Hi, next job: a small AC servo motor with a holding brake and an absolute encoder, for builders of packaging and pick-and-place machines. Their vertical axes must stay up when power fails. Plan on 12,000 a year, at a factory cost of 230 euros or less, encoder and connector included.

It bolts to a machined face: four M5 screws on a 63 mm circle, pilot 40 j6 and 2.5 high. The shaft end is 9 k6 by 20, smooth, with an M3 end hole. Motors stand side by side at 62 mm pitch; the body may reach 225 mm behind the mounting face, and nothing may stand more than 80 mm from the shaft's axis. It rides on moving axes, so keep it under 2.3 kg. I need 1.27 N m continuously at stall, 4.1 N m peak, and 570 W at 6,700 rpm from our 480 V drive. The brake gets 24 V, give or take 10%, and must hold 1.5 N m without it. Belts pull on the middle of the shaft end with 180 N at top speed and 340 N at 1,000 rpm; the bearings should last 20,000 hours. Position within the turn must be known at power-up, to 18 bits.

Customers run a single cable with a nine-position M23 quick-lock plug for power, brake and encoder data. It must be able to leave toward the front, the rear or either side. Motors sit indoors at 0 to 40 °C on an aluminium plate about 200 mm square and 6 mm thick. IP50 will do, but some buyers will add a shaft seal later. We machine, grind, wind, mould and assemble here, and have suppliers for castings, forgings, extrusions, pressed powder, sheet metal, rubber, springs, boards, plating and catalogue parts.

The designer's answer:

**What the numbers ask for**

At 6,700 rpm, 570 W is 0.81 N m, so stall sets the heat and the 4.1 N m peak sets the magnetics. A belt pull at mid shaft end acts 22 mm ahead of the front bearing's centre. The bearing centres are 142 mm apart, so the front bearing carries 164/142 = 1.155 times the pull: 208 N at top speed, 393 N at 1,000 rpm.

**A slim, long motor**

The 62 mm pitch caps the width, so torque has to come from length. I take a 55 mm square body, a 50 mm stator seat, a 27 mm stator bore and a 75 mm core. On a 26 mm rotor, stall torque is a shear of 1.27/(2π × 0.013² × 0.075) = 16 kPa, and peak is 51 kPa. A 50 mm core would shorten the motor, but each slot would need 1.5 times the current. With the shorter turns, copper loss then rises about 1.6 times, from 70 to 115 W, in a smaller frame.

From front to rear come flange, rotor, brake, rear bearing and encoder. A brake ahead of the rotor would need its leads carried past the stator, which fills the housing's bore. A brake beside the encoder would shed lining dust there. Between rotor and rear bearing it avoids both.

**A frame that the mounting screws can pass**

The M5 screws go in from behind the flange, so the body has four corner reliefs of R5 around the screw axes, which clear an 8.5 mm head. The housing is a sawn 6063 extrusion, bored in one chucking. A die-casting with 1.5° of draft would taper 3.7 mm a side over 141 mm, where the side wall is only 2.5 mm. Away from the threads, the thinnest wall, in the reliefs, is 1.4 mm at the stator and 1.2 mm at the rear bore.

Both shields and the encoder cover are die-cast A380, machined where they fit, seal or take screws. At this volume and cost aim, milling them from solid is out. In iron, housing and shields would add about 0.6 kg and break the mass limit.

**Winding from outside**

Nine slots and six poles give 335 Hz at top speed, so the laminations are 0.35 mm M270-35A, stamped and phosphate-coated. A closed ring with inward teeth would need a winding needle in every slot, and room for it. I split the core: a one-piece star of teeth, open outward, is wound directly and then pressed into a yoke ring. Each coil has 90 turns of 0.4 mm wire, which fill 14.3 of 21 mm².

Moulded PPS bobbins, a closed film liner in each slot, separators between coils and vacuum-cast epoxy are meant to insulate for 480 V; high-voltage tests are due. The epoxy also carries heat to the housing. A ring-shaped board joins the coils in star, soldered to pins in the rear bobbin.

I estimate 2.2 A peak value at stall. A phase has 6.9 Ω, so hot copper loses 1.5 × 2.2² × 6.9 × 1.39 = 70 W. The winding should settle near 120 °C, to be tested. A PT1000 between the end turns reports lasting overload. It is too slow for a jammed shaft, which the drive must catch from current and time.

**Rotor and shaft**

A single powder-pressed core 75 mm long with a 3.6 mm wall would not press evenly, so three 25 mm cores sit on a C45 shaft. A 13.015 seat in 13 mm bores holds them without keys: the loosest fit still has 0.0055 mm of interference, and even half of that grips with about 7 N m a core, against 4.1/3 = 1.4. Each carries six NdFeB magnets between low ribs. At top speed a magnet pulls outward with 0.0043 kg × 0.01135 m × 702² = 24 N; glue and an aramid band hold it. The band leaves 0.5 mm of air. Brass rings at both ends take the balancing drill without shunting the magnets.

**Bearings that allow for heat**

The front 6001 is held both ways by shoulders and two retaining rings. Over 142 mm, aluminium outgrows steel by 142 × 11×10⁻⁶ × 70 = 0.11 mm, so the rear 608 slides in its seat against a wave washer, with about 25 N of preload. With a rating of 5.1 kN, the front bearing's fatigue life is (5100/208)³ million turns, about 36,000 h; the 1,000 rpm case gives the same. The worst nominal bending stress in the shaft, at the undercut under the bearing, is 48 MPa at 340 N. A notch factor of 3 makes it 144 MPa, against about 250 MPa that C45 endures in rotating bending.

**A brake that holds without power**

A permanent-magnet brake is compact, but releases only within a voltage window. I use springs. Six of them give 135 N and clamp a splined friction disc between armature and counterplate. Only the rim from 29 to 35.4 mm rubs: 2 × 0.4 × 135 N × 16.1 mm = 1.7 N m.

Four ground spacers set a 0.12 mm gap and guide the armature. The coil has 1,200 turns and 58 Ω. At 140 °C and 21.6 V it still gives about 300 ampere-turns, which I estimate pull 235 N across the new gap. Release should end when wear opens the gap to about 0.23 mm. Brake body, counterplate and hub are pressed powder parts, which suits their outlines and the cost aim. The brake's round has two flats, past which the phase, brake and sensor leads run.

**Encoder, connector and leads**

The encoder is a bought 18-bit unit on a 1:10 shaft taper, held against turning by a 0.2 mm stainless spring mount. Its data and supply share one wire pair, which is how everything fits nine contacts. The M23 angled socket is also bought and swivels through 325°.

Phase and brake leads end in keyed sockets snapped into the rear shield; the sensor's leads pass a silicone grommet. The phase leads are sleeved against the other circuits. All leads to the connector arch round or over the encoder, so the cover can be drawn off before it is unplugged.

**Assembly and service**

The wound star is pressed into the yoke, the board soldered, and the stator lowered into the heated housing and potted. The rotor is built with brake, rear bearing and rear shield in the open, with 24 V on the coil so that the disc is free, then guided in from the rear. Front shield, encoder and wired cover follow.

Four cover screws give access to the encoder and plugs. A failed stator is replaced with its housing, the price of potting.

**Check against the brief**

- Mounting face and shaft end: met in size, with four clearance holes for M5 on 63 mm, a 40 × 2.5 mm pilot and a smooth 9 × 20 mm end with an M3 hole. The pilot's j6 and the end's k6 aren't among the model's tolerances yet, and must be added. A recess takes a 12 × 22 × 5 seal later.
- Width for 62 mm pitch: met, 55 mm.
- Body length, limit 225 mm: met, 203.7 mm, and 220.7 mm over a connector turned to the rear.
- Height from axis, limit 80 mm: met, 69.5 mm, and 77 mm to the edge of the connector's mouth when it points sideways.
- Mass, limit 2.3 kg: about 1.95 kg estimated; to be weighed.
- 1.27 N m at stall, 4.1 N m peak, 570 W at 6,700 rpm: to be tested, stall temperature first.
- Holding 1.5 N m: 1.7 N m calculated, if friction stays at 0.4 or more; to be tested, with release when hot at 21.6 V.
- Bearing life, 20,000 h: met for fatigue, about 36,000 h. Grease life in a hot motor isn't shown: near 100 °C ordinary grease may fall short. It must be worked out before release, a high-temperature grease specified if needed, and the choice tested.
- 18 bits at power-up: met by the encoder.
- Single cable: met. Leaving toward the front or rear: met. Toward the sides: met for a motor that stands alone, but missed inside a row at 62 mm pitch, where the next connector leaves no room for the plug. Before release, either the buyer agrees that cables inside a row leave only toward the front or rear, or the outlet must change. The model still has the outlet that misses this.
- IP50, and 0 to 40 °C on the plate: to be tested.
- 230 euros: not costed; suppliers' prices at 12,000 a year and our own hours must be added up before release. Cast shields, an extruded housing, pressed powder parts and open winding serve it.

Other weak spots: the braked shaft can rock by about 0.5° through spline and spacer play, and the buyer must be asked whether vertical axes may sag that far; the encoder mount's resonance, estimated at 1,450 Hz, needs measuring.

design.py (build123d, millimetres) builds the pieces and their assembly, and ends with product, the parts list, where each made piece names the folder of its shop programs. Its other words: bodies: what moves as one, the first standing still; joins: how the copies of a body hold; joints: a tree, each at 0 in the pose drawn; after: joints that move first; holds_by: the pair that keeps a setting, or hand, or load; stops: copies that meet at the end of a range; springs: their two ends; cables: drawn only; order: each copy with the way it comes from, and how far; show: about six seconds of the product at work; stands: false if it is held, hung or bolted down; mounted: what a wall, door or bench holds; part_of: the larger machine; yearly: how many are made in a year; spec: the ratings, loads, sizes and flows of such a product; drives: what moves each axis; tools: tool points with their payload; tolerances: datums, sizes and fits that matter, by piece. Part 1 of 3:

FILE: design.py
"""Brushless AC servo motor, 63 mm bolt circle, three stacks, with holding brake, absolute encoder and one M23 connector."""
import functools
import math

from build123d import *


# Each piece has its z along the shaft. A station (_AT) is a distance behind the mounting face.

# Outline of the body
HALF = 27.5
BODY_LENGTH = 203.7
RELIEF, RELIEF_R = 17.2, 5
GROOVE_OFFSET, GROOVE_DEPTH, GROOVE_R, GROOVE_FLANK = 8.3, 2, 5, 48
EDGE_R = 0.5
DRAFT, FLANGE_DRAFT, CORE_DRAFT, CAST_FILLET = 1.5, 1, 2, 0.6
STOCK = 0.5  # on the machined faces of castings
LEAD_IN = 0.4
SLIP = 0.04  # play of a spigot, off its diameter

FLANGE_T, FLANGE_R = 9, 4
BOLT_CIRCLE, BOLT_HOLE = 63, 5.8
PILOT_D, PILOT_H = 40, 2.5
SEAL_D, SEAL_FLOOR, THROAT_D = 22, 5.5, 20  # takes a DIN 3760 seal 12 x 22 x 5, wholly on the shaft's land
FRONT_BEARING, FRONT_BEARING_AT = (12, 28, 8), 8  # 6001: bore, outside, width
FRONT_HUB_D, FRONT_HUB_END, BEARING_RELIEF_D = 34, 19.5, 24
BORE_RING_GROOVE, BORE_RING_T, BORE_RING_PLAY = (29.4, 1.3), 1.2, 0.06  # DIN 472 28 x 1.2
FRONT_SPIGOT_IN, FRONT_POCKET_FLOOR, RIB = 43, 4, 3
SPIGOT_L, ORING_CORD, ORING_GROOVE, ORING_FROM = 4.5, 1, (0.78, 1.5), 1.4  # groove: depth, width
FRONT_SCREWS = [(27.2, 32 + 90 * k) for k in range(4)]  # radius, angle
FRONT_SCREW_SEAT, FRONT_SCREW_L = 3.5, 12
CORNER_CORES, CORNER_CORE = [(r, 90 - a) for r, a in FRONT_SCREWS], (2.5, 6.5)  # diameter, depth

# Housing
HOUSING_END = 150
HOUSING_L = HOUSING_END - FLANGE_T
FRONT_BORE, STATOR_D, REAR_BORE, EXTRUDED_BORE = 49, 50, 50.4, 48
STATOR_SEAT_END = 107
TAP_DEPTH, DRILL_DEPTH = 8, 10.5
DOWEL_D, DOWEL_L, DOWEL_IN, DOWEL_HOLE = 2.5, 8, 5.8, 2.6  # dowels clock both shields and the brake
DOWEL_FIT = 0.01  # the brake's dowel stands in a through hole, which is reamed under size to hold it

# Rear shield
SHIELD_T = 9
COVER_AT = HOUSING_END + SHIELD_T
REAR_BEARING, REAR_BEARING_AT = (8, 22, 7), 150.6  # 608
REAR_SEAT_PLAY = 0.014  # G6: the outer ring slides under the wave washer
WASHER_ROOM, WASHER_T, WASHER_FREE, WASHER_D = 1, 0.25, 1.9, (17, 21.6)  # about 25 N of preload as built, cold or hot
REAR_HUB_D, REAR_HOLE_D, REAR_WEB, REAR_RIM_IN, SPOT_FACE = 28, 15, 4, 45.5, 0.3
BOSS_RADIUS, BOSS_D, BOSS_H, BOSS_DRAFT = 20.5, 6, 2.6, 3  # eight bosses centre the cover; four of them carry the encoder
BOSS_ANGLES, EARTH_ANGLE, WING_SPREAD = (55, 125, 235, 305), 125, 14
WING_SCREWS = [(BOSS_RADIUS, a + s) for a in (0, 180) for s in (-WING_SPREAD, WING_SPREAD)]
COVER_PILOT, COVER_SEAL_D, COVER_SEAL_CORD, COVER_SEAL_DEPTH = 46, 50.4, 1.5, 1.15
REAR_SCREWS = [(27.3, a) for a in (60, 150, 210, 300)]  # 0.8 of wall stays outside each counterbore and inside each thread
REAR_SCREW_SEAT, REAR_SCREW_L = 6, 12
BOSS_TAP, BOSS_DRILL = 6, 8

# Encoder cover
COVER_L = BODY_LENGTH - COVER_AT
LUG_T = 6.3
COVER_D, COVER_EDGE_R, COVER_BLEND_R = 51.6, 2, 6
PAD_HEIGHT, PAD_T, PAD_STEP, PAD_EDGE_R = 28, 2.4, 0.15, 1.7
COVER_END_WALL, COVER_BORE_L, PORT_D = 2.5, 6, 20
COVER_SCREWS = [(28.6, a) for a in (30, 120, 240, 330)]
COVER_SCREW_L, COVER_TAP, PAD_TAP, PAD_DRILL = 12, 6.6, 5.8, 6.7
DOWELS = CORNER_CORES[0], COVER_SCREWS[0]  # front, rear

# Connector: x toward the mouth, z up from the cover's pad
SWIVEL_AT, MOUTH_REACH, CONNECTOR_TOP = 180.8, 39.9, 69.5 - PAD_HEIGHT
BASE_SIDE, BASE_T, BASE_PITCH, BASE_SCREW_L = 28, 5, 22.6, 10
DOME_D, DOME_TOP, SCALLOP_D = (36.4, 26.8), 10.7, 6.6
RING_D, RING_TOP, NECK_D, NECK_FOOT = 25.2, 13.5, 25.6, 13.8
BARREL_H, BARREL_D, BARREL_FRONT = 26.8, 26, 21.6
BACK_R, BACK_D, BACK_STEP = 15.2, 24.8, 0.4
JOINT_H, JOINT_ANGLE, JOINT_STEP = 28, 42, 0.2
FLAT_FROM, FLAT_TO, FLAT_HALF, FLAT_RAMP = 5.5, 11, 12.3, 2.5
FACET = [(-4.6, 13.6), (-9.2, 11.7), (-12.4, 8.4)]  # a facet, then a finger groove
FINGER_R, NOTCH_X, NOTCH_R = 3.2, -12.8, 1.1
HOOD_KNEE, HOOD_LIP = -6.5, [(-9.5, 34.4), (-12.4, 35.9), (-16, 40.1), (-16, CONNECTOR_TOP + 1)]  # the hood's rim runs round the top of the back
LUG_HALF_ANGLE, LUG_OUT, LUG_FOOT = 8, 15.7, 11.1
MOUTH_THREAD, MOUTH_PITCH, MOUTH_THREAD_END, MOUTH_LIP_D = 23, 1, 35.5, 21.6  # M23 x 1 with three quick-lock flats
SWIVEL_D, SWIVEL_BORE, SWIVEL_CATCH, BARREL_BORE = 21, 17, 22, 19.4
BASE_SEAL_BORE, SWIVEL_SEAL_AT, INSERT_SEAL_AT, SNAP_WIRE = 24, 9, 25, 0.8
SWIVEL_RANGE, STOP_ANGLE = 325, 70
INSERT_FROM, INSERT_TO, CONTACT_FROM, CONTACT_TO = 17, 29, 14, 37
CONTACT_CIRCLE = 6
POWER_PINS = {"A": (CONTACT_CIRCLE, 210), "B": (CONTACT_CIRCLE, 270), "C": (CONTACT_CIRCLE, 330), "earth": (0, 0)}
SIGNAL_PINS = {pin: (CONTACT_CIRCLE, a) for pin, a in zip("FELHG", (160, 122, 90, 58, 20))}
POWER_PIN_D, SIGNAL_PIN_D = 2, 1

# Stator
SLOTS, LAYERS, SHEET = 9, 214, 0.35  # stacked to height, coat and glue included; the two bobbins follow the stack's length
CORE_AT, STATOR_BORE, YOKE_BORE = 30, 27, 44.6
CORE_L = LAYERS * SHEET
CORE_END = CORE_AT + CORE_L
TOOTH_W, STAR_D, SHOE_TOP, SHOE_HALF, BRIDGE, BRIDGE_HALF_ANGLE = 4.6, 45.6, 14.5, 4.2, 0.55, 2.5
STAR_FIT, SHRINK_FIT = 0.04, 0.08  # the aluminium housing still grips when it is hot
NOTCH_D, NOTCH_DEPTH = 2, 0.6  # keys the yoke to the setting mandrel, which the housing's rear dowel clocks
TOOTH_ANGLES = [30 + 360 / SLOTS * k for k in range(SLOTS)]
SLOT_ANGLES = [a + 180 / SLOTS for a in TOOTH_ANGLES]
# Insulation for 480 V: a closed liner in each slot, a separator between its two coils, and resin drawn in under vacuum
FILM, FILM_PLAY, LINER_OVER, LINER_LAP, LINER_BEND_R = 0.25, 0.02, 3, 4.3, 0.25
SEPARATOR_FROM, SEPARATOR_W, SEPARATOR_OVER = 15.8, 5.8, 4.8
POTTING_FROM, POTTING_TO, MANDREL_D = 20.5, 117.7, 27.2
# Bobbins; heights from the stack's end
BOBBIN_WALL, BOBBIN_DRAFT, SADDLE_R, CHEEK_H, CHEEK_X = 1, 0.6, 1, 6.6, 21.35
SADDLE_H = LINER_OVER + SADDLE_R
SPUR, SPUR_L = [(14.1, 0.6), (15.05, 0.95), (15.3, 0.25)], 2  # three spurs sit between the teeth's shoes
POST_T, POST_W, POST_H, RIB_W, RIB_X, PEG_D, PEG_H, PEG_TEETH = 3, 7.4, 7, 2, 22.6, 1.4, 3.1, (0, 4)
PIN_D, PIN_L, PIN_IN, PIN_FIT, PIN_PITCH = 0.7, 6.6, 2, 0.05, 4.4  # each pin stands two diameters from the faces of its post
PINS = [(CHEEK_X + POST_T / 2, side * PIN_PITCH / 2) for side in (-1, 1)]
SOLDER_GAP = 0.1  # round a pin, in the wire's wrap and in the board
PIN_HOLE = PIN_D + 2 * SOLDER_GAP
# 90 turns, 0.45 over the enamel, take 14.3 of the 21 mm2 that a coil's side is drawn with; 0.3 stays free beside the separator
TURNS, WIRE_D, COIL_OHMS, COIL_END_D, WRAP_L = 90, 0.4, 2.3, 0.45, 1.6
COIL_ROWS, COIL_INSIDE = [(14.85, 4.95), (20.5, 7), (21.3, 3.6)], 2.62  # along the tooth, half width
BOARD_H, BOARD_T, BOARD_D, PHASE_HOLE, BOARD_PEG_HOLE, BOARD_NOTCH_D = 9.3, 1.6, (28.4, 48.6), 1.2, 1.5, 3.4
BOARD_AT = CORE_END + BOARD_H
PHASE_PITCH, PHASE_ROW = 3, 19.7
PHASE_PADS = [(k * PHASE_PITCH, PHASE_ROW) for k in (1, 0, -1)]
SENSOR_D, SENSOR_L, SENSOR_FROM, SENSOR_ANGLE = 2.2, 5, 16, SLOT_ANGLES[6]  # it lies on a separator, between the end turns of two phases
SENSOR_H = SEPARATOR_OVER + SENSOR_D / 2

# Rotor
STACKS, STACK_L, POLES = 3, 25, 6
ROTOR_CORE_D, MAGNET_T, MAGNET_W, MAGNET_RIB, BAND_T, RING_T = 20.2, 2.5, 8.6, (1.6, 0.7), 0.4, 4
MAGNET_D = ROTOR_CORE_D + 2 * MAGNET_T
CORE_FIT = 0.015  # a JS6 bore on a js5 seat, always tight; the press's nest lines the cores up by their ribs
RING_BORES, RING_FIT, RING_EDGE = (13.6, 12.5), 0.04, 0.3  # front, rear: each brass ring is pressed on a short seat of its own
KEY_W, KEY_SEAT, KEY_ROOM, KEY_CORNER, HUB_KEY_L = 3, 1.8, 1.7, 0.4, 8  # DIN 6885 A 3 x 3
HUB_PLAY = 0.02  # the brake's hub is keyed and bonded, and bears no stress from its fit
KEY_PLAY = 0.2  # in the width of the hub's keyway, which stays as sintered; the retaining compound fills it
PUNCH_LAND = 0.15  # a sintered chamfer ends in a flat

# Shaft: 9 k6 x 20 without keyway, end hole DIN 332-D M3
SHAFT_D, SHAFT_L = 9, 20
COLLAR_D, CORE_SEAT_D, NECK_SEAT_D, HUB_SEAT_D, BRAKE_NECK_D = 15, 13, 12.2, 11, 10
JOURNAL_FIT, UNDERCUT = 0.006, 0.2
FRONT_JOURNAL_BAND, REAR_JOURNAL_BAND = (0.001, 0.009), (0.001, 0.007)  # ISO 286 k5, over the bearing's bore
SHAFT_RING_GROOVE, SHAFT_RING_T = (11.5, 1.1), 1  # DIN 471 12 x 1
TAPER_AT, TAPER_L, TAPER_D = 164, 10, (7.5, 6.5)  # 1:10 for the encoder
SHAFT_END = TAPER_AT + TAPER_L
END_TAP, END_DRILL, END_CONE_D = 9, 12, 4.4

# Brake
BRAKE_D, BRAKE_BORE, BRAKE_L, BRAKE_FLAT, BRAKE_PLAY = 46, 11, 21.5, 18.4, 0.1
COIL_GROOVE, COIL_GROOVE_L, LEAD_GAP = (22, 33), 17.5, 8
BRAKE_POSTS = [(20.2, a) for a in (36, 144, 216, 324)]
*BRAKE_SCREWS, BRAKE_DOWEL = BRAKE_POSTS
BRAKE_SPRINGS = [(19.7, a + s) for a in (0, 180) for s in (-18, 0, 18)]
SPRING_D, SPRING_WIRE, SPRING_COILS, SPRING_FREE, SPRING_POCKET = 4, 0.7, 9, 14.1, (4.2, 11)
AIR_GAP, PLATE_T, COUNTER_T = 0.12, 2.8, 2.5  # spacers and armature are ground, the disc is faced: the gap holds to 0.02
DISC_T, DISC_D, LINING_BORE, DISC_RELIEF, DISC_COLLAR = 3, 35.4, 29, 0.6, (27.6, 2.5)  # only the rim rubs; collar: diameter, length
ARMATURE_BORE, GUIDE_W, GUIDE_PUNCHED, SPACER_BORE, SPACER_PLAY = 11.5, 4.5, 3.6, 2.7, 0.06
# Lost motion under the brake: 0.3 degrees in the spline and 0.2 at the spacers
SPLINE_TEETH, SPLINE_ROOT, SPLINE_TIP, SPLINE_W, SPLINE_FLANK, SPLINE_PLAY, SPLINE_ROOM = 12, 21, 23.6, 2.7, 20, 0.03, 0.15
HUB_L, HUB_CLEAR, SPLINE_LEAD_IN = 9, 0.5, 0.7
BRAKE_TAP, BRAKE_DRILL, BRAKE_DOWEL_DEPTH, BRAKE_SCREW_L, PLATE_SCREW_L = 5, 6.5, 5, 8, 12  # the threads are two diameters deep
SPOOL_WALL, SPOOL_L, SPOOL_PLAY = 0.8, 17.2, 0.1
BRAKE_TURNS, BRAKE_WIRE_D = 1200, 0.2
BRAKE_AT = HOUSING_END - BRAKE_L
ARMATURE_AT = BRAKE_AT - AIR_GAP - PLATE_T
DISC_AT = ARMATURE_AT - DISC_T
COUNTER_AT = DISC_AT - COUNTER_T
HUB_AT = ARMATURE_AT - HUB_CLEAR - HUB_L
SPACER_L = AIR_GAP + PLATE_T + DISC_T

# Encoder and its spring mount
# The mount gives 17 N/mm along the shaft and holds 800 N m/rad about it, so that the encoder rings at 1450 Hz
MOUNT_T, MOUNT_STEP, MOUNT_BEND_R, MOUNT_D, MOUNT_BORE = 0.2, 3, 1.2, 30, 13
WING_W, WING_RISE, WING_END, WING_R, WING_HOLE = 16, 15.2, 22.7, 2, 2.9
MOUNT_AT = COVER_AT + BOSS_H
FOOT_D, FOOT_H, FOOT_TAP = 5, 0.8, 5  # the encoder stands on two feet, so that the mount can flex either way
ENCODER_AT = MOUNT_AT + MOUNT_STEP + MOUNT_T + FOOT_H
ENCODER_D, ENCODER_L, ENCODER_BODY_L, ENCODER_SHAFT_D, ENCODER_SCREW_SEAT = 36, 30, 16, 10, 14
ENCODER_SCREWS = [(11.5, a) for a in (90, 270)]
PLUG_W, PLUG_H, PLUG_L, PLUG_Z, PLUG_LATCH = 4, 2.2, 6, 19.8, 3.8
DATA_ANGLE, PT1000_ANGLE = 0, 285  # the encoder's two sockets
EARTH_LUG_T, EARTH_BARREL = 0.5, (-4.2, 2.4, 6)  # barrel: offset, diameter, height
LOCK_WASHER = (2.7, 4.8, 0.45)  # bore, outside, thickness

# Sockets in the rear shield's web: the phases on one side of the shaft, brake and sensor on the other
POWER_WINDOW, BRAKE_WINDOW = (0, 20.5, 10.4), (-2, -20.5, 6.4)  # x, y, width
HEADER_T, HEADER_R, HEADER_L, HEADER_WALL, HEADER_FLOOR, HEADER_PLAY, HEADER_EAR = 3.8, 1.5, 13, (0.6, 0.4), 6, 0.1, (0.8, 1)
HEADER_PLUG_L, HEADER_LATCH, BARB, BRAKE_PITCH = 13, 10, 0.4, 2.5
GROMMET_PLACE, GROMMET_WINDOW, GROMMET_GRIP, GROMMET_L = (5.3, -20.1), (5.4, 3.4), 0.5, 5  # the sensor's plug passes the empty window

# Leads, over their insulation
POWER_LEAD = 2.1  # 0.5 mm2, 1000 V PTFE inside a silicone-glass sleeve: double insulation against all other circuits
EARTH_LEAD, BRAKE_LEAD, DATA_LEAD, SENSOR_LEAD, PAIR_PITCH = 1.4, 1.3, 0.9, 0.9, 1
ARCH_RADIUS, ARCH_AT, LEAD_BEND = 20, 187.4, 3  # each lead arches round the encoder, far enough for the cover to come off
BUNDLE = 0.8  # in the connector's neck the leads lie as their contacts do, but closer

# Screws, ISO 4762: head diameter, head height, key, clearance hole, counterbore
SCREW = {2: (3.8, 2, 1.5, 2.4, 4.4), 2.5: (4.5, 2.5, 2, 2.9, 5), 3: (5.5, 3, 2.5, 3.4, 6.5)}  # each head has more room than its shank
BUTTON_HEAD = (4.7, 1.4, 1.5)  # ISO 7380 M2.5


def polar(radius, angle):
    return radius * math.cos(math.radians(angle)), radius * math.sin(math.radians(angle))


def turn(x, y, angle):
    c, s = polar(1, angle)
    return x * c - y * s, x * s + y * c


def slope(angle):
    return math.tan(math.radians(angle))


def on_circle(places, z=0):
    return [(*polar(*p), z) for p in places]


def half_section(*points, plane=Plane.XZ):
    """The (radius, z) outline of a round piece."""
    with BuildSketch(plane) as sketch:
        Polygon(*points, align=None)
    return sketch.sketch


def ring_section(inside, outside, z0, z1, edge=0):
    """The half section of a ring, its four edges chamfered."""
    with BuildSketch(Plane.XZ) as sketch:
        with Locations(((inside + outside) / 4, (z0 + z1) / 2)):
            Rectangle((outside - inside) / 2, z1 - z0)
        if edge:
            chamfer(sketch.vertices(), edge)
    return sketch.sketch


def disc(d, plane=Plane.XY):
    with BuildSketch(plane) as sketch:
        Circle(d / 2)
    return sketch.sketch


def rounded(corners, plane=Plane.XY):
    """An outline through (x, y, radius) corners."""
    with BuildSketch(plane) as sketch:
        Polygon(*[c[:2] for c in corners], align=None)
        for radius in sorted({c[2] for c in corners} - {0}, reverse=True):
            spots = [c[:2] for c in corners if c[2] == radius]
            fillet([v for v in sketch.vertices() if any(math.dist((v.X, v.Y), s) < 1e-4 for s in spots)], radius)
    return sketch.sketch


def body_corners():
    """The body's outline: a square with four corner reliefs, and two grooves in each of two opposite sides."""
    apex = GROOVE_DEPTH + GROOVE_R * (1 / math.cos(math.radians(GROOVE_FLANK)) - 1)
    half = apex / slope(GROOVE_FLANK)
    grooves = [corner for y in (-GROOVE_OFFSET, GROOVE_OFFSET) for corner in ((HALF, y - half, EDGE_R), (HALF - apex, y, GROOVE_R), (HALF, y + half, EDGE_R))]
    sides = [[(HALF, -RELIEF, EDGE_R), *grooves * (k % 2), (HALF, RELIEF, EDGE_R), (RELIEF, RELIEF, RELIEF_R)] for k in range(4)]
    return [(*turn(x, y, 90 * k), r) for k, side in enumerate(sides) for x, y, r in side]


def drafted_body(z0, z1):
    """A cast slice of the body's outline, full size at z = 0."""
    with BuildPart() as piece:
        extrude(rounded(body_corners(), Plane.XY.offset(z0)), z1 - z0)
        draft(piece.faces() - piece.faces().filter_by(Plane.XY), Plane.XY, DRAFT)
    return piece.part


def blind_hole(thread, tapped, drilled):
    """The half section of a tapped blind hole, from z = 0 downward."""
    core = {2: 1.6, 2.5: 2.05, 3: 2.5}[thread] / 2
    return half_section((0, 0), (thread / 2, 0), (thread / 2, -tapped), (core, -tapped), (core, -drilled), (0, -drilled - core / slope(70)))


@functools.cache
def tapped_hole(thread, tapped, drilled):
    with BuildPart() as hole:
        revolve(blind_hole(thread, tapped, drilled), Axis.Z)
    return hole.part


def dowel_hole():
    reamed, drilled, deep = DOWEL_D / 2, DOWEL_D / 2 - 0.1, DOWEL_IN + 1.2
    with BuildPart() as hole:
        revolve(half_section((0, 0), (reamed, 0), (reamed, -DOWEL_IN - 0.5), (drilled, -DOWEL_IN - 0.5), (drilled, -deep), (0, -deep - drilled / slope(70))), Axis.Z)
    return hole.part


def roots(casting, *rings):
    """A casting's inside corners that run round its axis, each given as (radius, z)."""
    return [e for e in casting.edges().filter_by(GeomType.CIRCLE) if any(abs(e.radius - r) + (e.arc_center - Vector(0, 0, z)).length < 0.01 for r, z in rings)]


def spigot_edge(d, root, way):
    """A spigot's outside, from its root to its tip, with the O-ring's groove and a lead-in."""
    r, (depth, width) = (d - SLIP) / 2, ORING_GROOVE
    steps = [(r, 0), (r, ORING_FROM), (r - depth, ORING_FROM), (r - depth, ORING_FROM + width), (r, ORING_FROM + width), (r, SPIGOT_L - LEAD_IN), (r - LEAD_IN, SPIGOT_L)]
    return [(x, root + way * z) for x, z in steps]


# ---------------------------------------------------------------- frame

def front_shield_casting():
    hub, spigot_end, face = FRONT_HUB_D / 2, FLANGE_T + SPIGOT_L + STOCK, FLANGE_T + STOCK
    pilot, seat, lean = PILOT_D / 2 + STOCK, FRONT_BEARING[1] / 2 - STOCK, slope(CORE_DRAFT)
    front, back = -PILOT_H - STOCK, FRONT_HUB_END + STOCK
    with BuildPart() as casting:
        with BuildSketch(Plane.XY.offset(face)):
            RectangleRounded(2 * HALF, 2 * HALF, FLANGE_R)
        extrude(amount=-face - STOCK, taper=FLANGE_DRAFT)
        revolve(half_section((0, front), (pilot - lean * PILOT_H, front), (pilot, -STOCK), (0, -STOCK)), Axis.Z)
        revolve(half_section((0, face), (FRONT_BORE / 2 + STOCK, face), (FRONT_BORE / 2 + STOCK - lean * SPIGOT_L, spigot_end),
                             (hub, spigot_end), (hub - lean * (back - spigot_end), back), (0, back)), Axis.Z)
        # four pockets between hub and spigot leave four ribs
        with BuildSketch(Plane.XY.offset(spigot_end)) as pockets:
            Circle(FRONT_SPIGOT_IN / 2)
            Circle(hub, mode=Mode.SUBTRACT)
            with PolarLocations(0, 2, 45, 180):
                Rectangle(2 * HALF, RIB, mode=Mode.SUBTRACT)
            fillet(pockets.vertices(), 1.5)
        extrude(amount=FRONT_POCKET_FLOOR - spigot_end, taper=CORE_DRAFT + 1, mode=Mode.SUBTRACT)
        fillet(casting.edges().filter_by_position(Axis.Z, FRONT_POCKET_FLOOR - 0.01, FRONT_POCKET_FLOOR + 0.01), CAST_FILLET)
        shoulder, seal = FRONT_BEARING_AT - STOCK + 1, SEAL_FLOOR - STOCK
        revolve(half_section((0, front), (SEAL_D / 2 - STOCK + 0.2, front), (SEAL_D / 2 - STOCK - 0.1, seal), (THROAT_D / 2 - STOCK, seal),
                             (THROAT_D / 2 - STOCK + 0.2, shoulder), (seat - 0.3, shoulder), (seat + 0.2, back), (0, back)), Axis.Z, mode=Mode.SUBTRACT)
        fillet(roots(casting, (pilot, -STOCK), (FRONT_BORE / 2 + STOCK, face), (seat - 0.3, shoulder), (SEAL_D / 2 - STOCK - 0.1, seal)), CAST_FILLET)
        # cored leads for the mounting holes and counterbores, and a blind hole in each thick corner
        down, up = (Align.CENTER, Align.CENTER, Align.MAX), (Align.CENTER, Align.CENTER, Align.MIN)
        with Locations((0, 0, -STOCK)):
            with PolarLocations(BOLT_CIRCLE / 2, 4, 45):
                Cone(BOLT_HOLE / 2 - 0.2, BOLT_HOLE / 2 - 0.7, face + STOCK, align=up, mode=Mode.SUBTRACT)
            with Locations(*on_circle(FRONT_SCREWS)):
                Cone(SCREW[3][4] / 2 - 0.3, SCREW[3][4] / 2 - 0.55, FRONT_SCREW_SEAT, align=up, mode=Mode.SUBTRACT)
        with Locations(*on_circle(CORNER_CORES, face)):
            Cone(CORNER_CORE[0] / 2 - 0.3, CORNER_CORE[0] / 2, CORNER_CORE[1], align=down, mode=Mode.SUBTRACT)
    return casting.part


def front_shield_bore():
    seat, behind = FRONT_BEARING[1] / 2, FRONT_BEARING_AT + FRONT_BEARING[2]
    groove, width = BORE_RING_GROOVE
    start = behind + BORE_RING_T + BORE_RING_PLAY - width
    return [(SEAL_D / 2 + LEAD_IN, -PILOT_H), (SEAL_D / 2, -PILOT_H + LEAD_IN), (SEAL_D / 2, SEAL_FLOOR), (THROAT_D / 2, SEAL_FLOOR),
            (THROAT_D / 2, FRONT_BEARING_AT - 0.5), (BEARING_RELIEF_D / 2, FRONT_BEARING_AT - 0.5), (BEARING_RELIEF_D / 2, FRONT_BEARING_AT), (seat, FRONT_BEARING_AT),
            (seat, start), (groove / 2, start), (groove / 2, start + width), (seat, start + width), (seat, FRONT_HUB_END - LEAD_IN), (seat + LEAD_IN, FRONT_HUB_END)]


def make_front_shield():
    far, pilot = 2 * HALF, PILOT_D / 2
    with BuildPart() as shield:
        add(front_shield_casting())
        # all that the lathe leaves: pilot, flange faces, spigot, hub and bore
        revolve(half_section(*front_shield_bore()[::-1], (pilot - LEAD_IN, -PILOT_H), (pilot, -PILOT_H + LEAD_IN), (pilot, 0), (far, 0), (far, FLANGE_T),
                             *spigot_edge(FRONT_BORE, FLANGE_T, 1), (FRONT_HUB_D / 2 + 0.5, FLANGE_T + SPIGOT_L), (FRONT_HUB_D / 2 + 0.5, FRONT_HUB_END)), Axis.Z, mode=Mode.INTERSECT)
        with PolarLocations(BOLT_CIRCLE / 2, 4, 45):
            Hole(BOLT_HOLE / 2)
        with Locations(*[Pos(p) * Rot(180, 0, 0) for p in on_circle(FRONT_SCREWS)]):
            CounterBoreHole(SCREW[3][3] / 2, SCREW[3][4] / 2, FRONT_SCREW_SEAT)
        with Locations((*polar(*DOWELS[0]), FLANGE_T)):
            Hole(DOWEL_HOLE / 2, DOWEL_L / 2)
    return shield.part


def housing_bore():
    shoulder, seat_end = CORE_AT - FLANGE_T, STATOR_SEAT_END - FLANGE_T
    return [(FRONT_BORE / 2 + LEAD_IN, 0), (FRONT_BORE / 2, 2 * LEAD_IN), (FRONT_BORE / 2, shoulder), (STATOR_D / 2, shoulder), (STATOR_D / 2, seat_end),
            (REAR_BORE / 2, seat_end + 1), (REAR_BORE / 2, HOUSING_L - 2 * LEAD_IN), (REAR_BORE / 2 + LEAD_IN, HOUSING_L)]


def make_housing():
    with BuildPart() as housing:
        extrude(rounded(body_corners()), HOUSING_L)
        revolve(half_section((0, 0), *housing_bore(), (0, HOUSING_L)), Axis.Z, mode=Mode.SUBTRACT)
        with Locations(*[Pos(p) * Rot(180, 0, 0) for p in on_circle(FRONT_SCREWS)]):
            add(tapped_hole(3, TAP_DEPTH, DRILL_DEPTH), mode=Mode.SUBTRACT)
        with Locations(*on_circle(REAR_SCREWS, HOUSING_L)):
            add(tapped_hole(2.5, TAP_DEPTH, DRILL_DEPTH), mode=Mode.SUBTRACT)
        with Locations(Pos(*polar(*DOWELS[0])) * Rot(180, 0, 0), Pos(*polar(*DOWELS[1]), HOUSING_L)):
            add(dowel_hole(), mode=Mode.SUBTRACT)
    return housing.part


def cast_boss(high):
    """A drafted boss that stands on z = 0, with the fillet at its foot."""
    foot = BOSS_D / 2 + slope(BOSS_DRAFT) * high
    with BuildPart() as boss:
        revolve(rounded([(0, -1, 0), (foot + CAST_FILLET, -1, 0), (foot + CAST_FILLET, 0, 0), (foot, 0, CAST_FILLET), (BOSS_D / 2, high, 0), (0, high, 0)], Plane.XZ), Axis.Z)
    return boss.part


def rear_shield_casting():
    face, back, top, tip = -STOCK, SHIELD_T + STOCK, SHIELD_T + BOSS_H + STOCK, -SPIGOT_L - STOCK
    lean, seat = slope(CORE_DRAFT), REAR_BEARING[1] / 2 - STOCK
    floor = REAR_BEARING_AT - HOUSING_END + REAR_BEARING[2] + WASHER_ROOM - STOCK
    with BuildPart() as casting:
        add(drafted_body(face, back))
        revolve(half_section((BRAKE_D / 2 - STOCK - 0.1, face), (BRAKE_D / 2 - STOCK + 0.2, tip), (REAR_BORE / 2 + STOCK - lean * SPIGOT_L, tip), (REAR_BORE / 2 + STOCK, face)), Axis.Z)
        revolve(half_section((0, REAR_WEB), (REAR_RIM_IN / 2, REAR_WEB), (REAR_RIM_IN / 2 + 0.3, back), (0, back)), Axis.Z, mode=Mode.SUBTRACT)
        revolve(half_section((0, REAR_WEB), (REAR_HUB_D / 2, REAR_WEB), (REAR_HUB_D / 2 - 0.3, top), (0, top)), Axis.Z)
        fillet(casting.edges().filter_by(GeomType.CIRCLE).filter_by_position(Axis.Z, REAR_WEB - 0.01, REAR_WEB + 0.01), CAST_FILLET)
        with Locations(*on_circle([*WING_SCREWS, *((BOSS_RADIUS, a) for a in BOSS_ANGLES)], REAR_WEB)):
            add(cast_boss(top - REAR_WEB))
        revolve(half_section((0, face), (seat + 0.2, face), (seat - 0.3, floor), (REAR_HOLE_D / 2 - STOCK - 0.1, floor), (REAR_HOLE_D / 2 - STOCK + 0.1, top), (0, top)), Axis.Z, mode=Mode.SUBTRACT)
        fillet(roots(casting, (BRAKE_D / 2 - STOCK - 0.1, face), (REAR_BORE / 2 + STOCK, face), (seat - 0.3, floor)), CAST_FILLET)
    return casting.part


def rear_shield_bore():
    seat, floor = (REAR_BEARING[1] + REAR_SEAT_PLAY) / 2, REAR_BEARING_AT - HOUSING_END + REAR_BEARING[2] + WASHER_ROOM
    return [(BRAKE_D / 2 + LEAD_IN, -SPIGOT_L), (BRAKE_D / 2, -SPIGOT_L + LEAD_IN), (BRAKE_D / 2, 0), (seat + LEAD_IN, 0), (seat, LEAD_IN), (seat, floor),
            (REAR_HOLE_D / 2, floor), (REAR_HOLE_D / 2, SHIELD_T + BOSS_H)]


def rear_shield_back():
    """The pilot for the cover, from the bosses' tops down to the joint face."""
    pilot, top = (COVER_PILOT - SLIP) / 2, SHIELD_T + BOSS_H
    return [(pilot - LEAD_IN, top), (pilot, top - LEAD_IN), (pilot, SHIELD_T)]


# x, y, width, height of the windows for both sockets and the grommet
WINDOWS = [*((x, y, width + HEADER_PLAY, HEADER_T + HEADER_PLAY) for x, y, width in (POWER_WINDOW, BRAKE_WINDOW)), (*GROMMET_PLACE, *GROMMET_WINDOW)]
WINDOW_R = HEADER_R + HEADER_PLAY / 2
BOSS_SCREWS = [*WING_SCREWS, (BOSS_RADIUS, EARTH_ANGLE)]


def make_rear_shield():
    far, top = 2 * HALF, SHIELD_T + BOSS_H
    with BuildPart() as shield:
        add(rear_shield_casting())
        revolve(half_section(*rear_shield_bore(), *rear_shield_back(), (far, SHIELD_T), (far, 0), *spigot_edge(REAR_BORE, 0, -1)), Axis.Z, mode=Mode.INTERSECT)
        with BuildSketch():
            for x, y, width, height in WINDOWS:
                with Locations((x, y)):
                    RectangleRounded(width, height, WINDOW_R)
        extrude(amount=SHIELD_T, mode=Mode.SUBTRACT)
        with Locations(*on_circle(REAR_SCREWS, SHIELD_T)):
            CounterBoreHole(SCREW[2.5][3] / 2, SCREW[2.5][4] / 2, SHIELD_T - REAR_SCREW_SEAT)
        with Locations(*on_circle(COVER_SCREWS, SHIELD_T)):
            CounterBoreHole(DOWEL_HOLE / 2, 3 / 2, COVER_TAP)
        with Locations(*on_circle(BRAKE_SCREWS, SHIELD_T)):
            CounterBoreHole(SCREW[2.5][3] / 2, SCREW[2.5][4] / 2, SHIELD_T - REAR_WEB + SPOT_FACE)
        with Locations(polar(*BRAKE_DOWEL)):
            Hole((DOWEL_D - DOWEL_FIT) / 2)
        with Locations(*on_circle(BOSS_SCREWS, top)):
            add(tapped_hole(2.5, BOSS_TAP, BOSS_DRILL), mode=Mode.SUBTRACT)
    return shield.part


def grommet_hole():
    with BuildSketch() as hole:
        SlotCenterToCenter(PAIR_PITCH, SENSOR_LEAD + 0.1)
    return hole.sketch


def make_lead_grommet():
    """It keeps brake dust from the encoder. Slit from one side, it is laid round the sensor's leads and then pushed into its window."""
    with BuildPart() as grommet:
        with BuildSketch():
            RectangleRounded(GROMMET_WINDOW[0] + GROMMET_GRIP, GROMMET_WINDOW[1] + GROMMET_GRIP, WINDOW_R + GROMMET_GRIP / 2)
        extrude(amount=GROMMET_L)
        chamfer(grommet.faces().sort_by(Axis.Z)[0].edges(), LEAD_IN)
        extrude(grommet_hole(), GROMMET_L, mode=Mode.SUBTRACT)
    return grommet.part


PORT_PLANE = Plane((-PAD_HEIGHT, 0, SWIVEL_AT - COVER_AT), x_dir=(0, 0, -1), z_dir=(-1, 0, 0))


def cover_skin():
    """The cover's outside: a drafted can with a flat-topped boss, on a lug plate of the body's outline."""
    with BuildPart() as skin:
        with BuildSketch() as outline:
            Circle(COVER_D / 2)
            Rectangle(PAD_HEIGHT + 5, 2 * RELIEF, align=(Align.MAX, Align.CENTER))
            fillet(outline.vertices().filter_by_position(Axis.X, -COVER_D / 2, -1), COVER_BLEND_R)
        extrude(amount=COVER_L, taper=DRAFT)
        fillet(skin.faces().sort_by(Axis.Z)[-1].edges(), COVER_EDGE_R)
        # the pad for the connector stands on the boss behind a fine step
        split(bisect_by=Plane.YZ.offset(PAD_T - PAD_HEIGHT))
        with BuildSketch(Plane.YZ.offset(PAD_T - PAD_HEIGHT)):
            add(Plane.YZ.offset(PAD_T - PAD_HEIGHT).to_local_coords(skin.faces().sort_by(Axis.X)[0]))
            offset(amount=-PAD_STEP)
        extrude(amount=PAD_T, dir=(-1, 0, 0))
        fillet(skin.faces().sort_by(Axis.X)[0].edges(), PAD_EDGE_R)
        with BuildPart():
            add(drafted_body(0, LUG_T))
            split(bisect_by=Plane.YZ.offset(2 * PAD_T - PAD_HEIGHT))
    return skin.part


def cover_room():
    """What the main core leaves free."""
    mouth, deep = COVER_PILOT / 2 - 0.3, COVER_L - COVER_END_WALL
    with BuildPart() as room:
        revolve(half_section((0, -STOCK), (mouth, -STOCK), (mouth - slope(1.5) * deep, deep), (0, deep)), Axis.Z)
        fillet(room.edges().sort_by(Axis.Z)[-1], 1.5)
    return room.part


def cover_port():
    """What the side core leaves free under the connector."""
    with BuildPart() as port:
        with BuildSketch(PORT_PLANE):
            Circle(PORT_D / 2)
        extrude(amount=-PAD_HEIGHT / 2, taper=CORE_DRAFT)
    return port.part


def cover_bore():
    """The seal's recess and the pilot bore."""
    pilot, seal = COVER_PILOT / 2, COVER_SEAL_D / 2
    return [(seal, 0), (seal, COVER_SEAL_DEPTH), (pilot + 0.3, COVER_SEAL_DEPTH), (pilot, COVER_SEAL_DEPTH + 0.3), (pilot, COVER_BORE_L), (pilot - 1, COVER_BORE_L + 1)]


def make_encoder_cover():
    with BuildPart() as cover:
        add(cover_skin())
        add(cover_room(), mode=Mode.SUBTRACT)
        add(cover_port(), mode=Mode.SUBTRACT)
        revolve(half_section((0, 0), *cover_bore(), (0, cover_bore()[-1][1])), Axis.Z, mode=Mode.SUBTRACT)
        with Locations(*on_circle(COVER_SCREWS, LUG_T)):
            Hole(SCREW[3][3] / 2, LUG_T)
        with Locations(PORT_PLANE), GridLocations(BASE_PITCH, BASE_PITCH, 2, 2):
            add(tapped_hole(3, PAD_TAP, PAD_DRILL), mode=Mode.SUBTRACT)
    return cover.part


# ---------------------------------------------------------------- stator

def star_outline():
    """Nine teeth with their shoes, and a thin bridge from each to the next; the tips are arcs that press into the yoke."""
    bridge = polar(STATOR_BORE / 2 + BRIDGE, 180 / SLOTS - BRIDGE_HALF_ANGLE)
    half = [(STATOR_D / 2, TOOTH_W / 2), (SHOE_TOP, TOOTH_W / 2), (SHOE_TOP, SHOE_HALF), bridge]
    tooth = [(x, -y) for x, y in half[::-1]] + half
    with BuildSketch() as star:
        Polygon(*[turn(x, y, a) for a in TOOTH_ANGLES for x, y in tooth], align=None)
        Circle((STAR_D + STAR_FIT) / 2, mode=Mode.INTERSECT)
    return star.sketch


def make_tooth_lamination():
    with BuildPart() as lamination:
        extrude(star_outline(), SHEET)
        Hole(STATOR_BORE / 2)
    return lamination.part


def tooth_seat():
    with BuildSketch() as seat:
        with Locations((YOKE_BORE / 2, 0)):
            Rectangle(TOOTH_W, TOOTH_W + SLIP)
        Circle(STAR_D / 2, mode=Mode.INTERSECT)
    return seat.sketch


NOTCH_PLACE = polar((STATOR_D + NOTCH_D) / 2 - NOTCH_DEPTH, TOOTH_ANGLES[0])


def make_yoke_lamination():
    with BuildPart() as lamination:
        with BuildSketch():
            Circle((STATOR_D + SHRINK_FIT) / 2)
            Circle(YOKE_BORE / 2, mode=Mode.SUBTRACT)
            with PolarLocations(0, SLOTS, TOOTH_ANGLES[0]):
                add(tooth_seat(), mode=Mode.SUBTRACT)
            with Locations(NOTCH_PLACE):
                Circle(NOTCH_D / 2, mode=Mode.SUBTRACT)
        extrude(amount=SHEET)
    return lamination.part


def liner_corners():
    """The film's middle line about the slot's axis x: outer flap, one tooth, both shoes, the other tooth, inner flap."""
    off, half = FILM / 2 + FILM_PLAY, 180 / SLOTS
    side, top = TOOTH_W / 2 + off, Vector(YOKE_BORE / 2 - off, 0)
    root, tip = (Vector(*turn(x, -side, half)) for x in (SHOE_TOP + off, math.sqrt(top.X ** 2 - side ** 2)))
    ridge, flap, leg = Vector((SHOE_TOP + off) / polar(1, half)[0], 0), (tip - top).normalized(), (tip - root).normalized()
    under = tip - leg * ((FILM + FILM_PLAY) / leg.cross(flap).length)
    mirrored = lambda p: Vector(p.X, -p.Y)
    return [top + flap * LINER_LAP, top, mirrored(tip), mirrored(root), ridge, root, under, under - flap * (tip - top).length]


def make_slot_liner():
    """Creased hot; its two flaps are opened for winding, and then lap over each other under the yoke."""
    with BuildPart() as liner:
        with BuildSketch():
            with BuildLine():
                FilletPolyline(*liner_corners(), radius=LINER_BEND_R + FILM / 2)
            trace(line_width=FILM)
        extrude(amount=CORE_L + 2 * LINER_OVER)
    return liner.part


def make_phase_separator():
    with BuildPart() as separator:
        with BuildSketch():
            RectangleRounded(CORE_L + 2 * SEPARATOR_OVER, SEPARATOR_W, 1)
        extrude(amount=FILM)
    return separator.part


def separator_place(angle):
    return Rot(0, 0, angle) * Plane((SEPARATOR_FROM + SEPARATOR_W / 2, -FILM / 2, CORE_L / 2), x_dir=(0, 0, 1), z_dir=(0, 1, 0)).location


def on_teeth(*places):
    return [turn(x, y, a) for a in TOOTH_ANGLES for x, y in places]


PIN_PLACES = on_teeth(*PINS)
PEG_PLACES = [polar(RIB_X, TOOTH_ANGLES[k]) for k in PEG_TEETH]


@functools.cache
def bobbin_blank(terminals):
    """A star that stands on the stack's end: the inner cheek's ring, and on each tooth a saddle with its outer cheek or terminal post."""
    outer, wide, high = (POST_T, POST_W, POST_H) if terminals else (BOBBIN_WALL, TOOTH_W, CHEEK_H)
    inner, crest = MANDREL_D / 2 - BOBBIN_WALL, Plane.XY.offset(LINER_OVER)
    with BuildPart() as arm:
        with Locations((inner, 0)):
            Box(CHEEK_X + outer - inner, TOOTH_W, SADDLE_H, align=(Align.MIN, Align.CENTER, Align.MIN))
        fillet(arm.edges().filter_by(Axis.X).group_by(Axis.Z)[-1], SADDLE_R)
        split(bisect_by=Plane.YZ.offset(CHEEK_X + outer / 2), keep=Keep.BOTTOM)
        with Locations((CHEEK_X + outer / 2, 0)):
            Box(outer, TOOTH_W, LINER_OVER, align=(Align.CENTER, Align.CENTER, Align.MIN))
        with BuildSketch(crest), Locations((CHEEK_X + outer / 2, 0)):
            Rectangle(outer, wide)
        extrude(amount=high - LINER_OVER, taper=BOBBIN_DRAFT)
        if terminals:  # the board lies on a rib between the two pins
            with BuildSketch(Plane.XY.offset(high)), Locations((RIB_X, 0)):
                Rectangle(RIB_W, RIB_W)
            extrude(amount=BOARD_H - high, taper=BOBBIN_DRAFT)
    with BuildPart() as blank:
        with BuildSketch():
            RegularPolygon(SHOE_TOP, SLOTS, major_radius=False, rotation=SLOT_ANGLES[0])
        extrude(amount=LINER_OVER)
        extrude(blank.faces().sort_by(Axis.Z)[-1], CHEEK_H - LINER_OVER, taper=BOBBIN_DRAFT)
        with PolarLocations(0, SLOTS, TOOTH_ANGLES[0]):
            add(arm.part)
        if terminals:
            with Locations(*[(*p, BOARD_H) for p in PEG_PLACES]):
                Cylinder(PEG_D / 2, PEG_H, align=(Align.CENTER, Align.CENTER, Align.MIN))
            chamfer(blank.edges().group_by(Axis.Z)[-1], 0.3)
    return blank.part


def make_bobbin(terminals=False):
    bore, pocket = MANDREL_D / 2, CHEEK_X - SHOE_TOP
    with BuildPart() as bobbin:
        add(bobbin_blank(terminals))
        revolve(half_section((0, 0), (bore, 0), (bore, LINER_OVER), (bore + slope(BOBBIN_DRAFT) * (CHEEK_H - LINER_OVER), CHEEK_H), (0, CHEEK_H)), Axis.Z, mode=Mode.SUBTRACT)
        with BuildSketch(), PolarLocations(SHOE_TOP + pocket / 2 + 0.05, SLOTS, TOOTH_ANGLES[0]):
            RectangleRounded(pocket, TOOTH_W - 2 * BOBBIN_WALL, 0.5)
        extrude(amount=SADDLE_H - BOBBIN_WALL - 0.1, taper=BOBBIN_DRAFT, mode=Mode.SUBTRACT)
        with BuildSketch(), PolarLocations(0, 3, SLOT_ANGLES[1]):
            Polygon(*[(x, -y) for x, y in SPUR], *SPUR[::-1], align=None)
        extrude(amount=-SPUR_L, taper=BOBBIN_DRAFT)
        if terminals:
            with Locations(*[(*p, POST_H) for p in PIN_PLACES]):
                Hole((PIN_D - PIN_FIT) / 2, PIN_IN)
    return bobbin.part


def make_terminal_bobbin():
    return make_bobbin(terminals=True)


FRONT_BOBBIN, REAR_BOBBIN = Rot(0, 180, 0), Pos(0, 0, CORE_L)  # from the core's front face


def make_terminal_pin():
    with BuildPart() as pin:
        extrude(disc(PIN_D), PIN_L)
        chamfer(pin.edges().filter_by(GeomType.CIRCLE), 0.2)
    return pin.part


def round_tooth(x, half):
    """A turn's outline about the tooth and its saddles, in the plane at x."""
    radius = SADDLE_R + half - COIL_INSIDE
    with BuildSketch(Plane.YZ.offset(x)) as sketch:
        with Locations((0, CORE_L / 2)):
            RectangleRounded(2 * half, CORE_L + 2 * (LINER_OVER + radius), radius)
    return sketch.sketch


def winding(rows=COIL_ROWS):
    """The room that a coil's turns fill, and its two ends, which are wrapped round their pins."""
    wrap = CORE_L + POST_H
    with BuildPart() as coil:
        loft([round_tooth(*row) for row in rows], ruled=True)
        with BuildSketch(Plane.XY.offset(wrap)), Locations(*PINS):
            Circle(PIN_HOLE / 2 + COIL_END_D)
        extrude(amount=WRAP_L)
        with BuildSketch(Plane.YZ.offset(PINS[0][0])), Locations(*[(y, wrap + WRAP_L / 3) for x, y in PINS]):
            Circle(COIL_END_D / 2)
        extrude(amount=COIL_ROWS[1][0] - PINS[0][0])
    return coil.part


def make_stator_coil():
    with BuildPart() as coil:
        add(winding())
        extrude(round_tooth(SHOE_TOP, COIL_INSIDE), CHEEK_X - SHOE_TOP, mode=Mode.SUBTRACT)
        with Locations(*[(*p, CORE_L + POST_H + WRAP_L) for p in PINS]):
            Hole(PIN_HOLE / 2, WRAP_L)
    return coil.part

def board_outline():
    with BuildSketch() as outline:
        Circle(BOARD_D[1] / 2)
        Circle(BOARD_D[0] / 2, mode=Mode.SUBTRACT)
        with Locations(*PEG_PLACES):
            Circle(BOARD_PEG_HOLE / 2, mode=Mode.SUBTRACT)
        with Locations(polar(BOARD_D[1] / 2, SENSOR_ANGLE)):
            Circle(BOARD_NOTCH_D / 2, mode=Mode.SUBTRACT)
    return outline.sketch


def make_connection_board():
    with BuildPart() as board:
        extrude(board_outline(), BOARD_T)
        with Locations(*PIN_PLACES):
            Hole(PIN_HOLE / 2)
        with Locations(*PHASE_PADS):
            Hole(PHASE_HOLE / 2)
    return board.part


SENSOR_PLANE = Plane((*polar(SENSOR_FROM, SENSOR_ANGLE), CORE_L + SENSOR_H), x_dir=(0, 0, 1), z_dir=(*polar(1, SENSOR_ANGLE), 0))  # from the core's front face
SENSOR_WAY = SENSOR_FROM + SENSOR_L + LEAD_BEND  # where its leads pass the board


def make_temperature_sensor():
    with BuildPart() as sensor:
        extrude(disc(SENSOR_D), SENSOR_L)
    return sensor.part


def make_potting():
    """Both coil ends; z = 0 is the core's front face."""
    front, back, seat_end, board = (z - CORE_AT for z in (POTTING_FROM, POTTING_TO, STATOR_SEAT_END, BOARD_AT))
    (x0, half0), middle, (x1, half1) = COIL_ROWS
    with BuildPart() as potting:
        revolve(ring_section(MANDREL_D, FRONT_BORE, front, 0), Axis.Z)
        revolve(half_section((MANDREL_D / 2, CORE_L), (STATOR_D / 2, CORE_L), (STATOR_D / 2, seat_end), (REAR_BORE / 2, seat_end + 1), (REAR_BORE / 2, back), (MANDREL_D / 2, back)), Axis.Z)
        extrude(disc(YOKE_BORE, Plane.XY.offset(-LINER_OVER)), CORE_L + 2 * LINER_OVER, mode=Mode.SUBTRACT)
        with BuildSketch(Plane.XY.offset(-LINER_OVER)), PolarLocations(SEPARATOR_FROM + SEPARATOR_W / 2, SLOTS, SLOT_ANGLES[0]):
            Rectangle(SEPARATOR_W - 2, 3 * FILM)
        extrude(amount=CORE_L + 2 * LINER_OVER)
        for place, terminals in ((FRONT_BOBBIN, False), (REAR_BOBBIN, True)):
            with Locations(place):
                add(bobbin_blank(terminals), mode=Mode.SUBTRACT)
        with PolarLocations(0, SLOTS, TOOTH_ANGLES[0]):
            add(winding([(x0 - 0.55, half0 - 0.2), middle, (x1 + 0.15, half1)]), mode=Mode.SUBTRACT)
        with Locations(*[separator_place(a) for a in SLOT_ANGLES]):
            add(make_phase_separator(), mode=Mode.SUBTRACT)
        revolve(ring_section(*BOARD_D, board, board + BOARD_T), Axis.Z, mode=Mode.SUBTRACT)
        with BuildSketch(Plane.XY.offset(CORE_L + POST_H)), Locations(*PIN_PLACES):
            Circle(PIN_D / 2)
        extrude(amount=PIN_L - PIN_IN, mode=Mode.SUBTRACT)
        with BuildSketch(Plane.XY.offset(board + BOARD_T)), Locations(*PHASE_PADS):
            Circle(POWER_LEAD / 2 + 0.1)
        extrude(amount=back, mode=Mode.SUBTRACT)
        extrude(disc(SENSOR_D + 0.06, SENSOR_PLANE), SENSOR_L + LEAD_BEND, mode=Mode.SUBTRACT)
        extrude(disc(BOARD_NOTCH_D, Plane((*polar(SENSOR_WAY - 0.7, SENSOR_ANGLE), CORE_L + SEPARATOR_OVER - 0.2))), back, mode=Mode.SUBTRACT)
    return potting.part


# ---------------------------------------------------------------- rotor

ROTOR_FROM, ROTOR_TO = CORE_AT - RING_T, CORE_AT + STACKS * STACK_L + RING_T
HUB_MIDDLE = HUB_AT + HUB_L / 2
FRONT_SHOULDER = FRONT_BEARING_AT + FRONT_BEARING[2]
# diameter, from, to, ground
SHAFT_STEPS = [
    (SHAFT_D + JOURNAL_FIT, -SHAFT_L, 0, True),
    (FRONT_BEARING[0] + JOURNAL_FIT, 0, FRONT_SHOULDER, True),
    (COLLAR_D, FRONT_SHOULDER, ROTOR_FROM, False),
    (RING_BORES[0] + RING_FIT, ROTOR_FROM, CORE_AT, True),
    (CORE_SEAT_D + CORE_FIT, CORE_AT, ROTOR_TO - RING_T, True),
    (RING_BORES[1] + RING_FIT, ROTOR_TO - RING_T, ROTOR_TO + 1, True),
    (NECK_SEAT_D, ROTOR_TO + 1, HUB_AT, False),
    (HUB_SEAT_D - HUB_PLAY, HUB_AT, ARMATURE_AT, True),
    (BRAKE_NECK_D, ARMATURE_AT, REAR_BEARING_AT, False),
    (REAR_BEARING[0] + JOURNAL_FIT, REAR_BEARING_AT, REAR_BEARING_AT + REAR_BEARING[2] + 1, True),
    (TAPER_D[0], REAR_BEARING_AT + REAR_BEARING[2] + 1, TAPER_AT, False)]
# floor diameter, from: the retaining ring's groove, and the undercuts for the grinding wheel
SHAFT_GROOVES = [
    (SHAFT_RING_GROOVE[0], FRONT_BEARING_AT - SHAFT_RING_GROOVE[1]),
    (FRONT_BEARING[0] - 2 * UNDERCUT, FRONT_SHOULDER - SHAFT_RING_GROOVE[1]),
    (REAR_BEARING[0] - 2 * UNDERCUT, REAR_BEARING_AT)]


def shaft_outline(stock=0):
    """(radius, z) from the drive end to the encoder's taper; each ground step has a lead-in."""
    points = []
    for d, start, end, ground in SHAFT_STEPS:
        r = d / 2 + stock * (ground or end == TAPER_AT)
        if end <= FRONT_SHOULDER:
            points += [(r - 0.5, start), (r, start + 0.5), (r, end)]
        else:
            points += [(r, start), (r, end - 0.9 * ground)]
    return points + [(TAPER_D[1] / 2 + stock, SHAFT_END)]


def make_shaft():
    cone = (END_CONE_D - 3) / 2 / slope(30)
    with BuildPart() as shaft:
        revolve(half_section((0, -SHAFT_L), *shaft_outline(), (0, SHAFT_END)), Axis.Z)
        for floor, start in SHAFT_GROOVES:
            revolve(ring_section(floor, COLLAR_D + 1, start, start + SHAFT_RING_GROOVE[1]), Axis.Z, mode=Mode.SUBTRACT)
        with Locations(Pos(0, 0, -SHAFT_L) * Rot(180, 0, 0), Pos(0, 0, SHAFT_END)):
            add(tapped_hole(3, END_TAP, END_DRILL), mode=Mode.SUBTRACT)
            Cone(3 / 2, END_CONE_D / 2, cone, align=(Align.CENTER, Align.CENTER, Align.MAX), mode=Mode.SUBTRACT)
        with Locations((HUB_SEAT_D / 2 - KEY_SEAT, 0, HUB_MIDDLE)):
            add(make_key(HUB_KEY_L), mode=Mode.SUBTRACT)
    return shaft.part


def rotor_core_outline():
    with BuildSketch() as outline:
        Circle(ROTOR_CORE_D / 2)
        with PolarLocations(ROTOR_CORE_D / 2, POLES, 180 / POLES):
            RectangleRounded(2 * MAGNET_RIB[1], MAGNET_RIB[0], 0.3)
    return outline.sketch


def make_rotor_core(stock=0):
    land = CORE_SEAT_D / 2 + PUNCH_LAND
    mouth = [(0, 0), (land + LEAD_IN, 0), (land, LEAD_IN), (CORE_SEAT_D / 2 - stock, LEAD_IN)]
    with BuildPart() as core:
        extrude(rotor_core_outline(), STACK_L)
        revolve(half_section(*mouth, *[(r, STACK_L - z) for r, z in mouth[::-1]]), Axis.Z, mode=Mode.SUBTRACT)
    return core.part


def make_magnet():
    with BuildPart() as magnet:
        with BuildSketch():
            Circle(MAGNET_D / 2)
            Circle(ROTOR_CORE_D / 2 + 0.03, mode=Mode.SUBTRACT)  # the glue line
            Rectangle(MAGNET_D, MAGNET_W, align=(Align.MIN, Align.CENTER), mode=Mode.INTERSECT)
        extrude(amount=STACK_L - 0.1)
    return magnet.part


def make_magnet_band():
    with BuildPart() as band:
        revolve(ring_section(MAGNET_D, MAGNET_D + 2 * BAND_T, -RING_T / 2, STACKS * STACK_L + RING_T / 2), Axis.Z)
    return band.part


def make_balance_ring(bore=RING_BORES[0]):
    with BuildPart() as ring:
        revolve(ring_section(bore, MAGNET_D, 0, RING_T, RING_EDGE), Axis.Z)
    return ring.part


def make_rear_balance_ring():
    return make_balance_ring(RING_BORES[1])


# ---------------------------------------------------------------- brake

def brake_outline():
    """A round with two flats: the phases run past one, the leads of brake and sensor past the other."""
    with BuildSketch() as outline:
        Circle((BRAKE_D - BRAKE_PLAY) / 2)
        Rectangle(BRAKE_D, 2 * BRAKE_FLAT, mode=Mode.INTERSECT)
    return outline.sketch


def coil_groove():
    with BuildSketch() as groove:
        Circle(COIL_GROOVE[1] / 2)
        Rectangle(LEAD_GAP, BRAKE_D, align=(Align.CENTER, Align.MAX))
        Circle(COIL_GROOVE[0] / 2, mode=Mode.SUBTRACT)
    return groove.sketch


def make_brake_body():
    with BuildPart() as body:
        extrude(brake_outline(), BRAKE_L)
        extrude(coil_groove(), COIL_GROOVE_L, mode=Mode.SUBTRACT)
        Hole(BRAKE_BORE / 2)
        with Locations(*on_circle(BRAKE_SPRINGS)):
            Hole(SPRING_POCKET[0] / 2, SPRING_POCKET[1])
        with Locations(*[Pos(p) * Rot(180, 0, 0) for p in on_circle(BRAKE_POSTS)], *[Pos(p) for p in on_circle(BRAKE_SCREWS, BRAKE_L)]):
            add(tapped_hole(2.5, BRAKE_TAP, BRAKE_DRILL), mode=Mode.SUBTRACT)
        with Locations((*polar(*BRAKE_DOWEL), BRAKE_L)):
            Hole(DOWEL_HOLE / 2, BRAKE_DOWEL_DEPTH)
    return body.part


SPOOL_D = (COIL_GROOVE[0] + 2 * SPOOL_PLAY, COIL_GROOVE[1] - 2 * SPOOL_PLAY)
SPOOL_TUBE = SPOOL_D[0] + 2 * SPOOL_WALL + 0.3


def spool_bore():
    return [(SPOOL_D[0] / 2, 0), (SPOOL_D[0] / 2 + SPOOL_L * slope(BOBBIN_DRAFT), SPOOL_L)]


def spool_channel():
    return [(SPOOL_D[1] / 2, SPOOL_L - SPOOL_WALL), (SPOOL_TUBE / 2, SPOOL_L - SPOOL_WALL - 0.15), (SPOOL_TUBE / 2, SPOOL_WALL + 0.15), (SPOOL_D[1] / 2, SPOOL_WALL)]


def make_brake_spool():
    with BuildPart() as spool:
        revolve(half_section(*spool_bore(), (SPOOL_D[1] / 2, SPOOL_L), *spool_channel(), (SPOOL_D[1] / 2, 0)), Axis.Z)
    return spool.part


def make_brake_coil():
    with BuildPart() as coil:
        revolve(ring_section(SPOOL_TUBE, SPOOL_D[1] - 0.3, SPOOL_WALL + 0.15, SPOOL_L - SPOOL_WALL - 0.15), Axis.Z)
    return coil.part


def make_brake_spring():
    with BuildPart() as spring:
        revolve(ring_section(SPRING_D - 2 * SPRING_WIRE, SPRING_D, 0, SPRING_POCKET[1] + AIR_GAP), Axis.Z)
    return spring.part


def guide_slots(width):
    with BuildSketch() as slots:
        with Locations(*[Rot(0, 0, a) * Pos(r + GUIDE_W, 0) for r, a in BRAKE_POSTS]):
            SlotCenterToCenter(2 * GUIDE_W, width)
    return slots.sketch


def armature_outline():
    """As it is punched; its four guide slots are then milled to the spacers."""
    with BuildSketch() as outline:
        add(brake_outline())
        add(guide_slots(GUIDE_PUNCHED), mode=Mode.SUBTRACT)
        fillet([v for v in outline.vertices() if math.hypot(v.X, v.Y) > BRAKE_D / 2 - BRAKE_PLAY and abs(v.Y) > 1], 1.5)
    return outline.sketch


def make_brake_armature():
    with BuildPart() as armature:
        extrude(armature_outline(), PLATE_T)
        extrude(guide_slots(GUIDE_W), PLATE_T, mode=Mode.SUBTRACT)
        Hole(ARMATURE_BORE / 2)
    return armature.part


def make_brake_counterplate():
    with BuildPart() as plate:
        extrude(brake_outline(), COUNTER_T)
        Hole(LINING_BORE / 2)
        with Locations(*on_circle(BRAKE_POSTS)):
            Hole(SPACER_BORE / 2)
    return plate.part


def spline_corners(play=0, room=0):
    """Straight flanks, with play on each; root and tip stand further out by room."""
    pitch = (SPLINE_ROOT + SPLINE_TIP) / 4
    half = lambda x: SPLINE_W / 2 + play - (x - pitch) * slope(SPLINE_FLANK)
    root, tip = (math.sqrt((d / 2 + room) ** 2 - half(d / 2) ** 2) for d in (SPLINE_ROOT, SPLINE_TIP))
    tooth = [(root, -half(root)), (tip, -half(tip)), (tip, half(tip)), (root, half(root))]
    return [turn(x, y, 360 / SPLINE_TEETH * k) for k in range(SPLINE_TEETH) for x, y in tooth]


def spline(play=0, room=0, z=0):
    return half_section(*spline_corners(play, room), plane=Plane.XY.offset(z))


def keyed_bore(stock=0):
    with BuildSketch() as bore:
        Circle(HUB_SEAT_D / 2 - stock)
        RectangleRounded(HUB_SEAT_D / 2 + KEY_ROOM, KEY_W + KEY_PLAY, KEY_CORNER, align=(Align.MIN, Align.CENTER))
    return bore.sketch
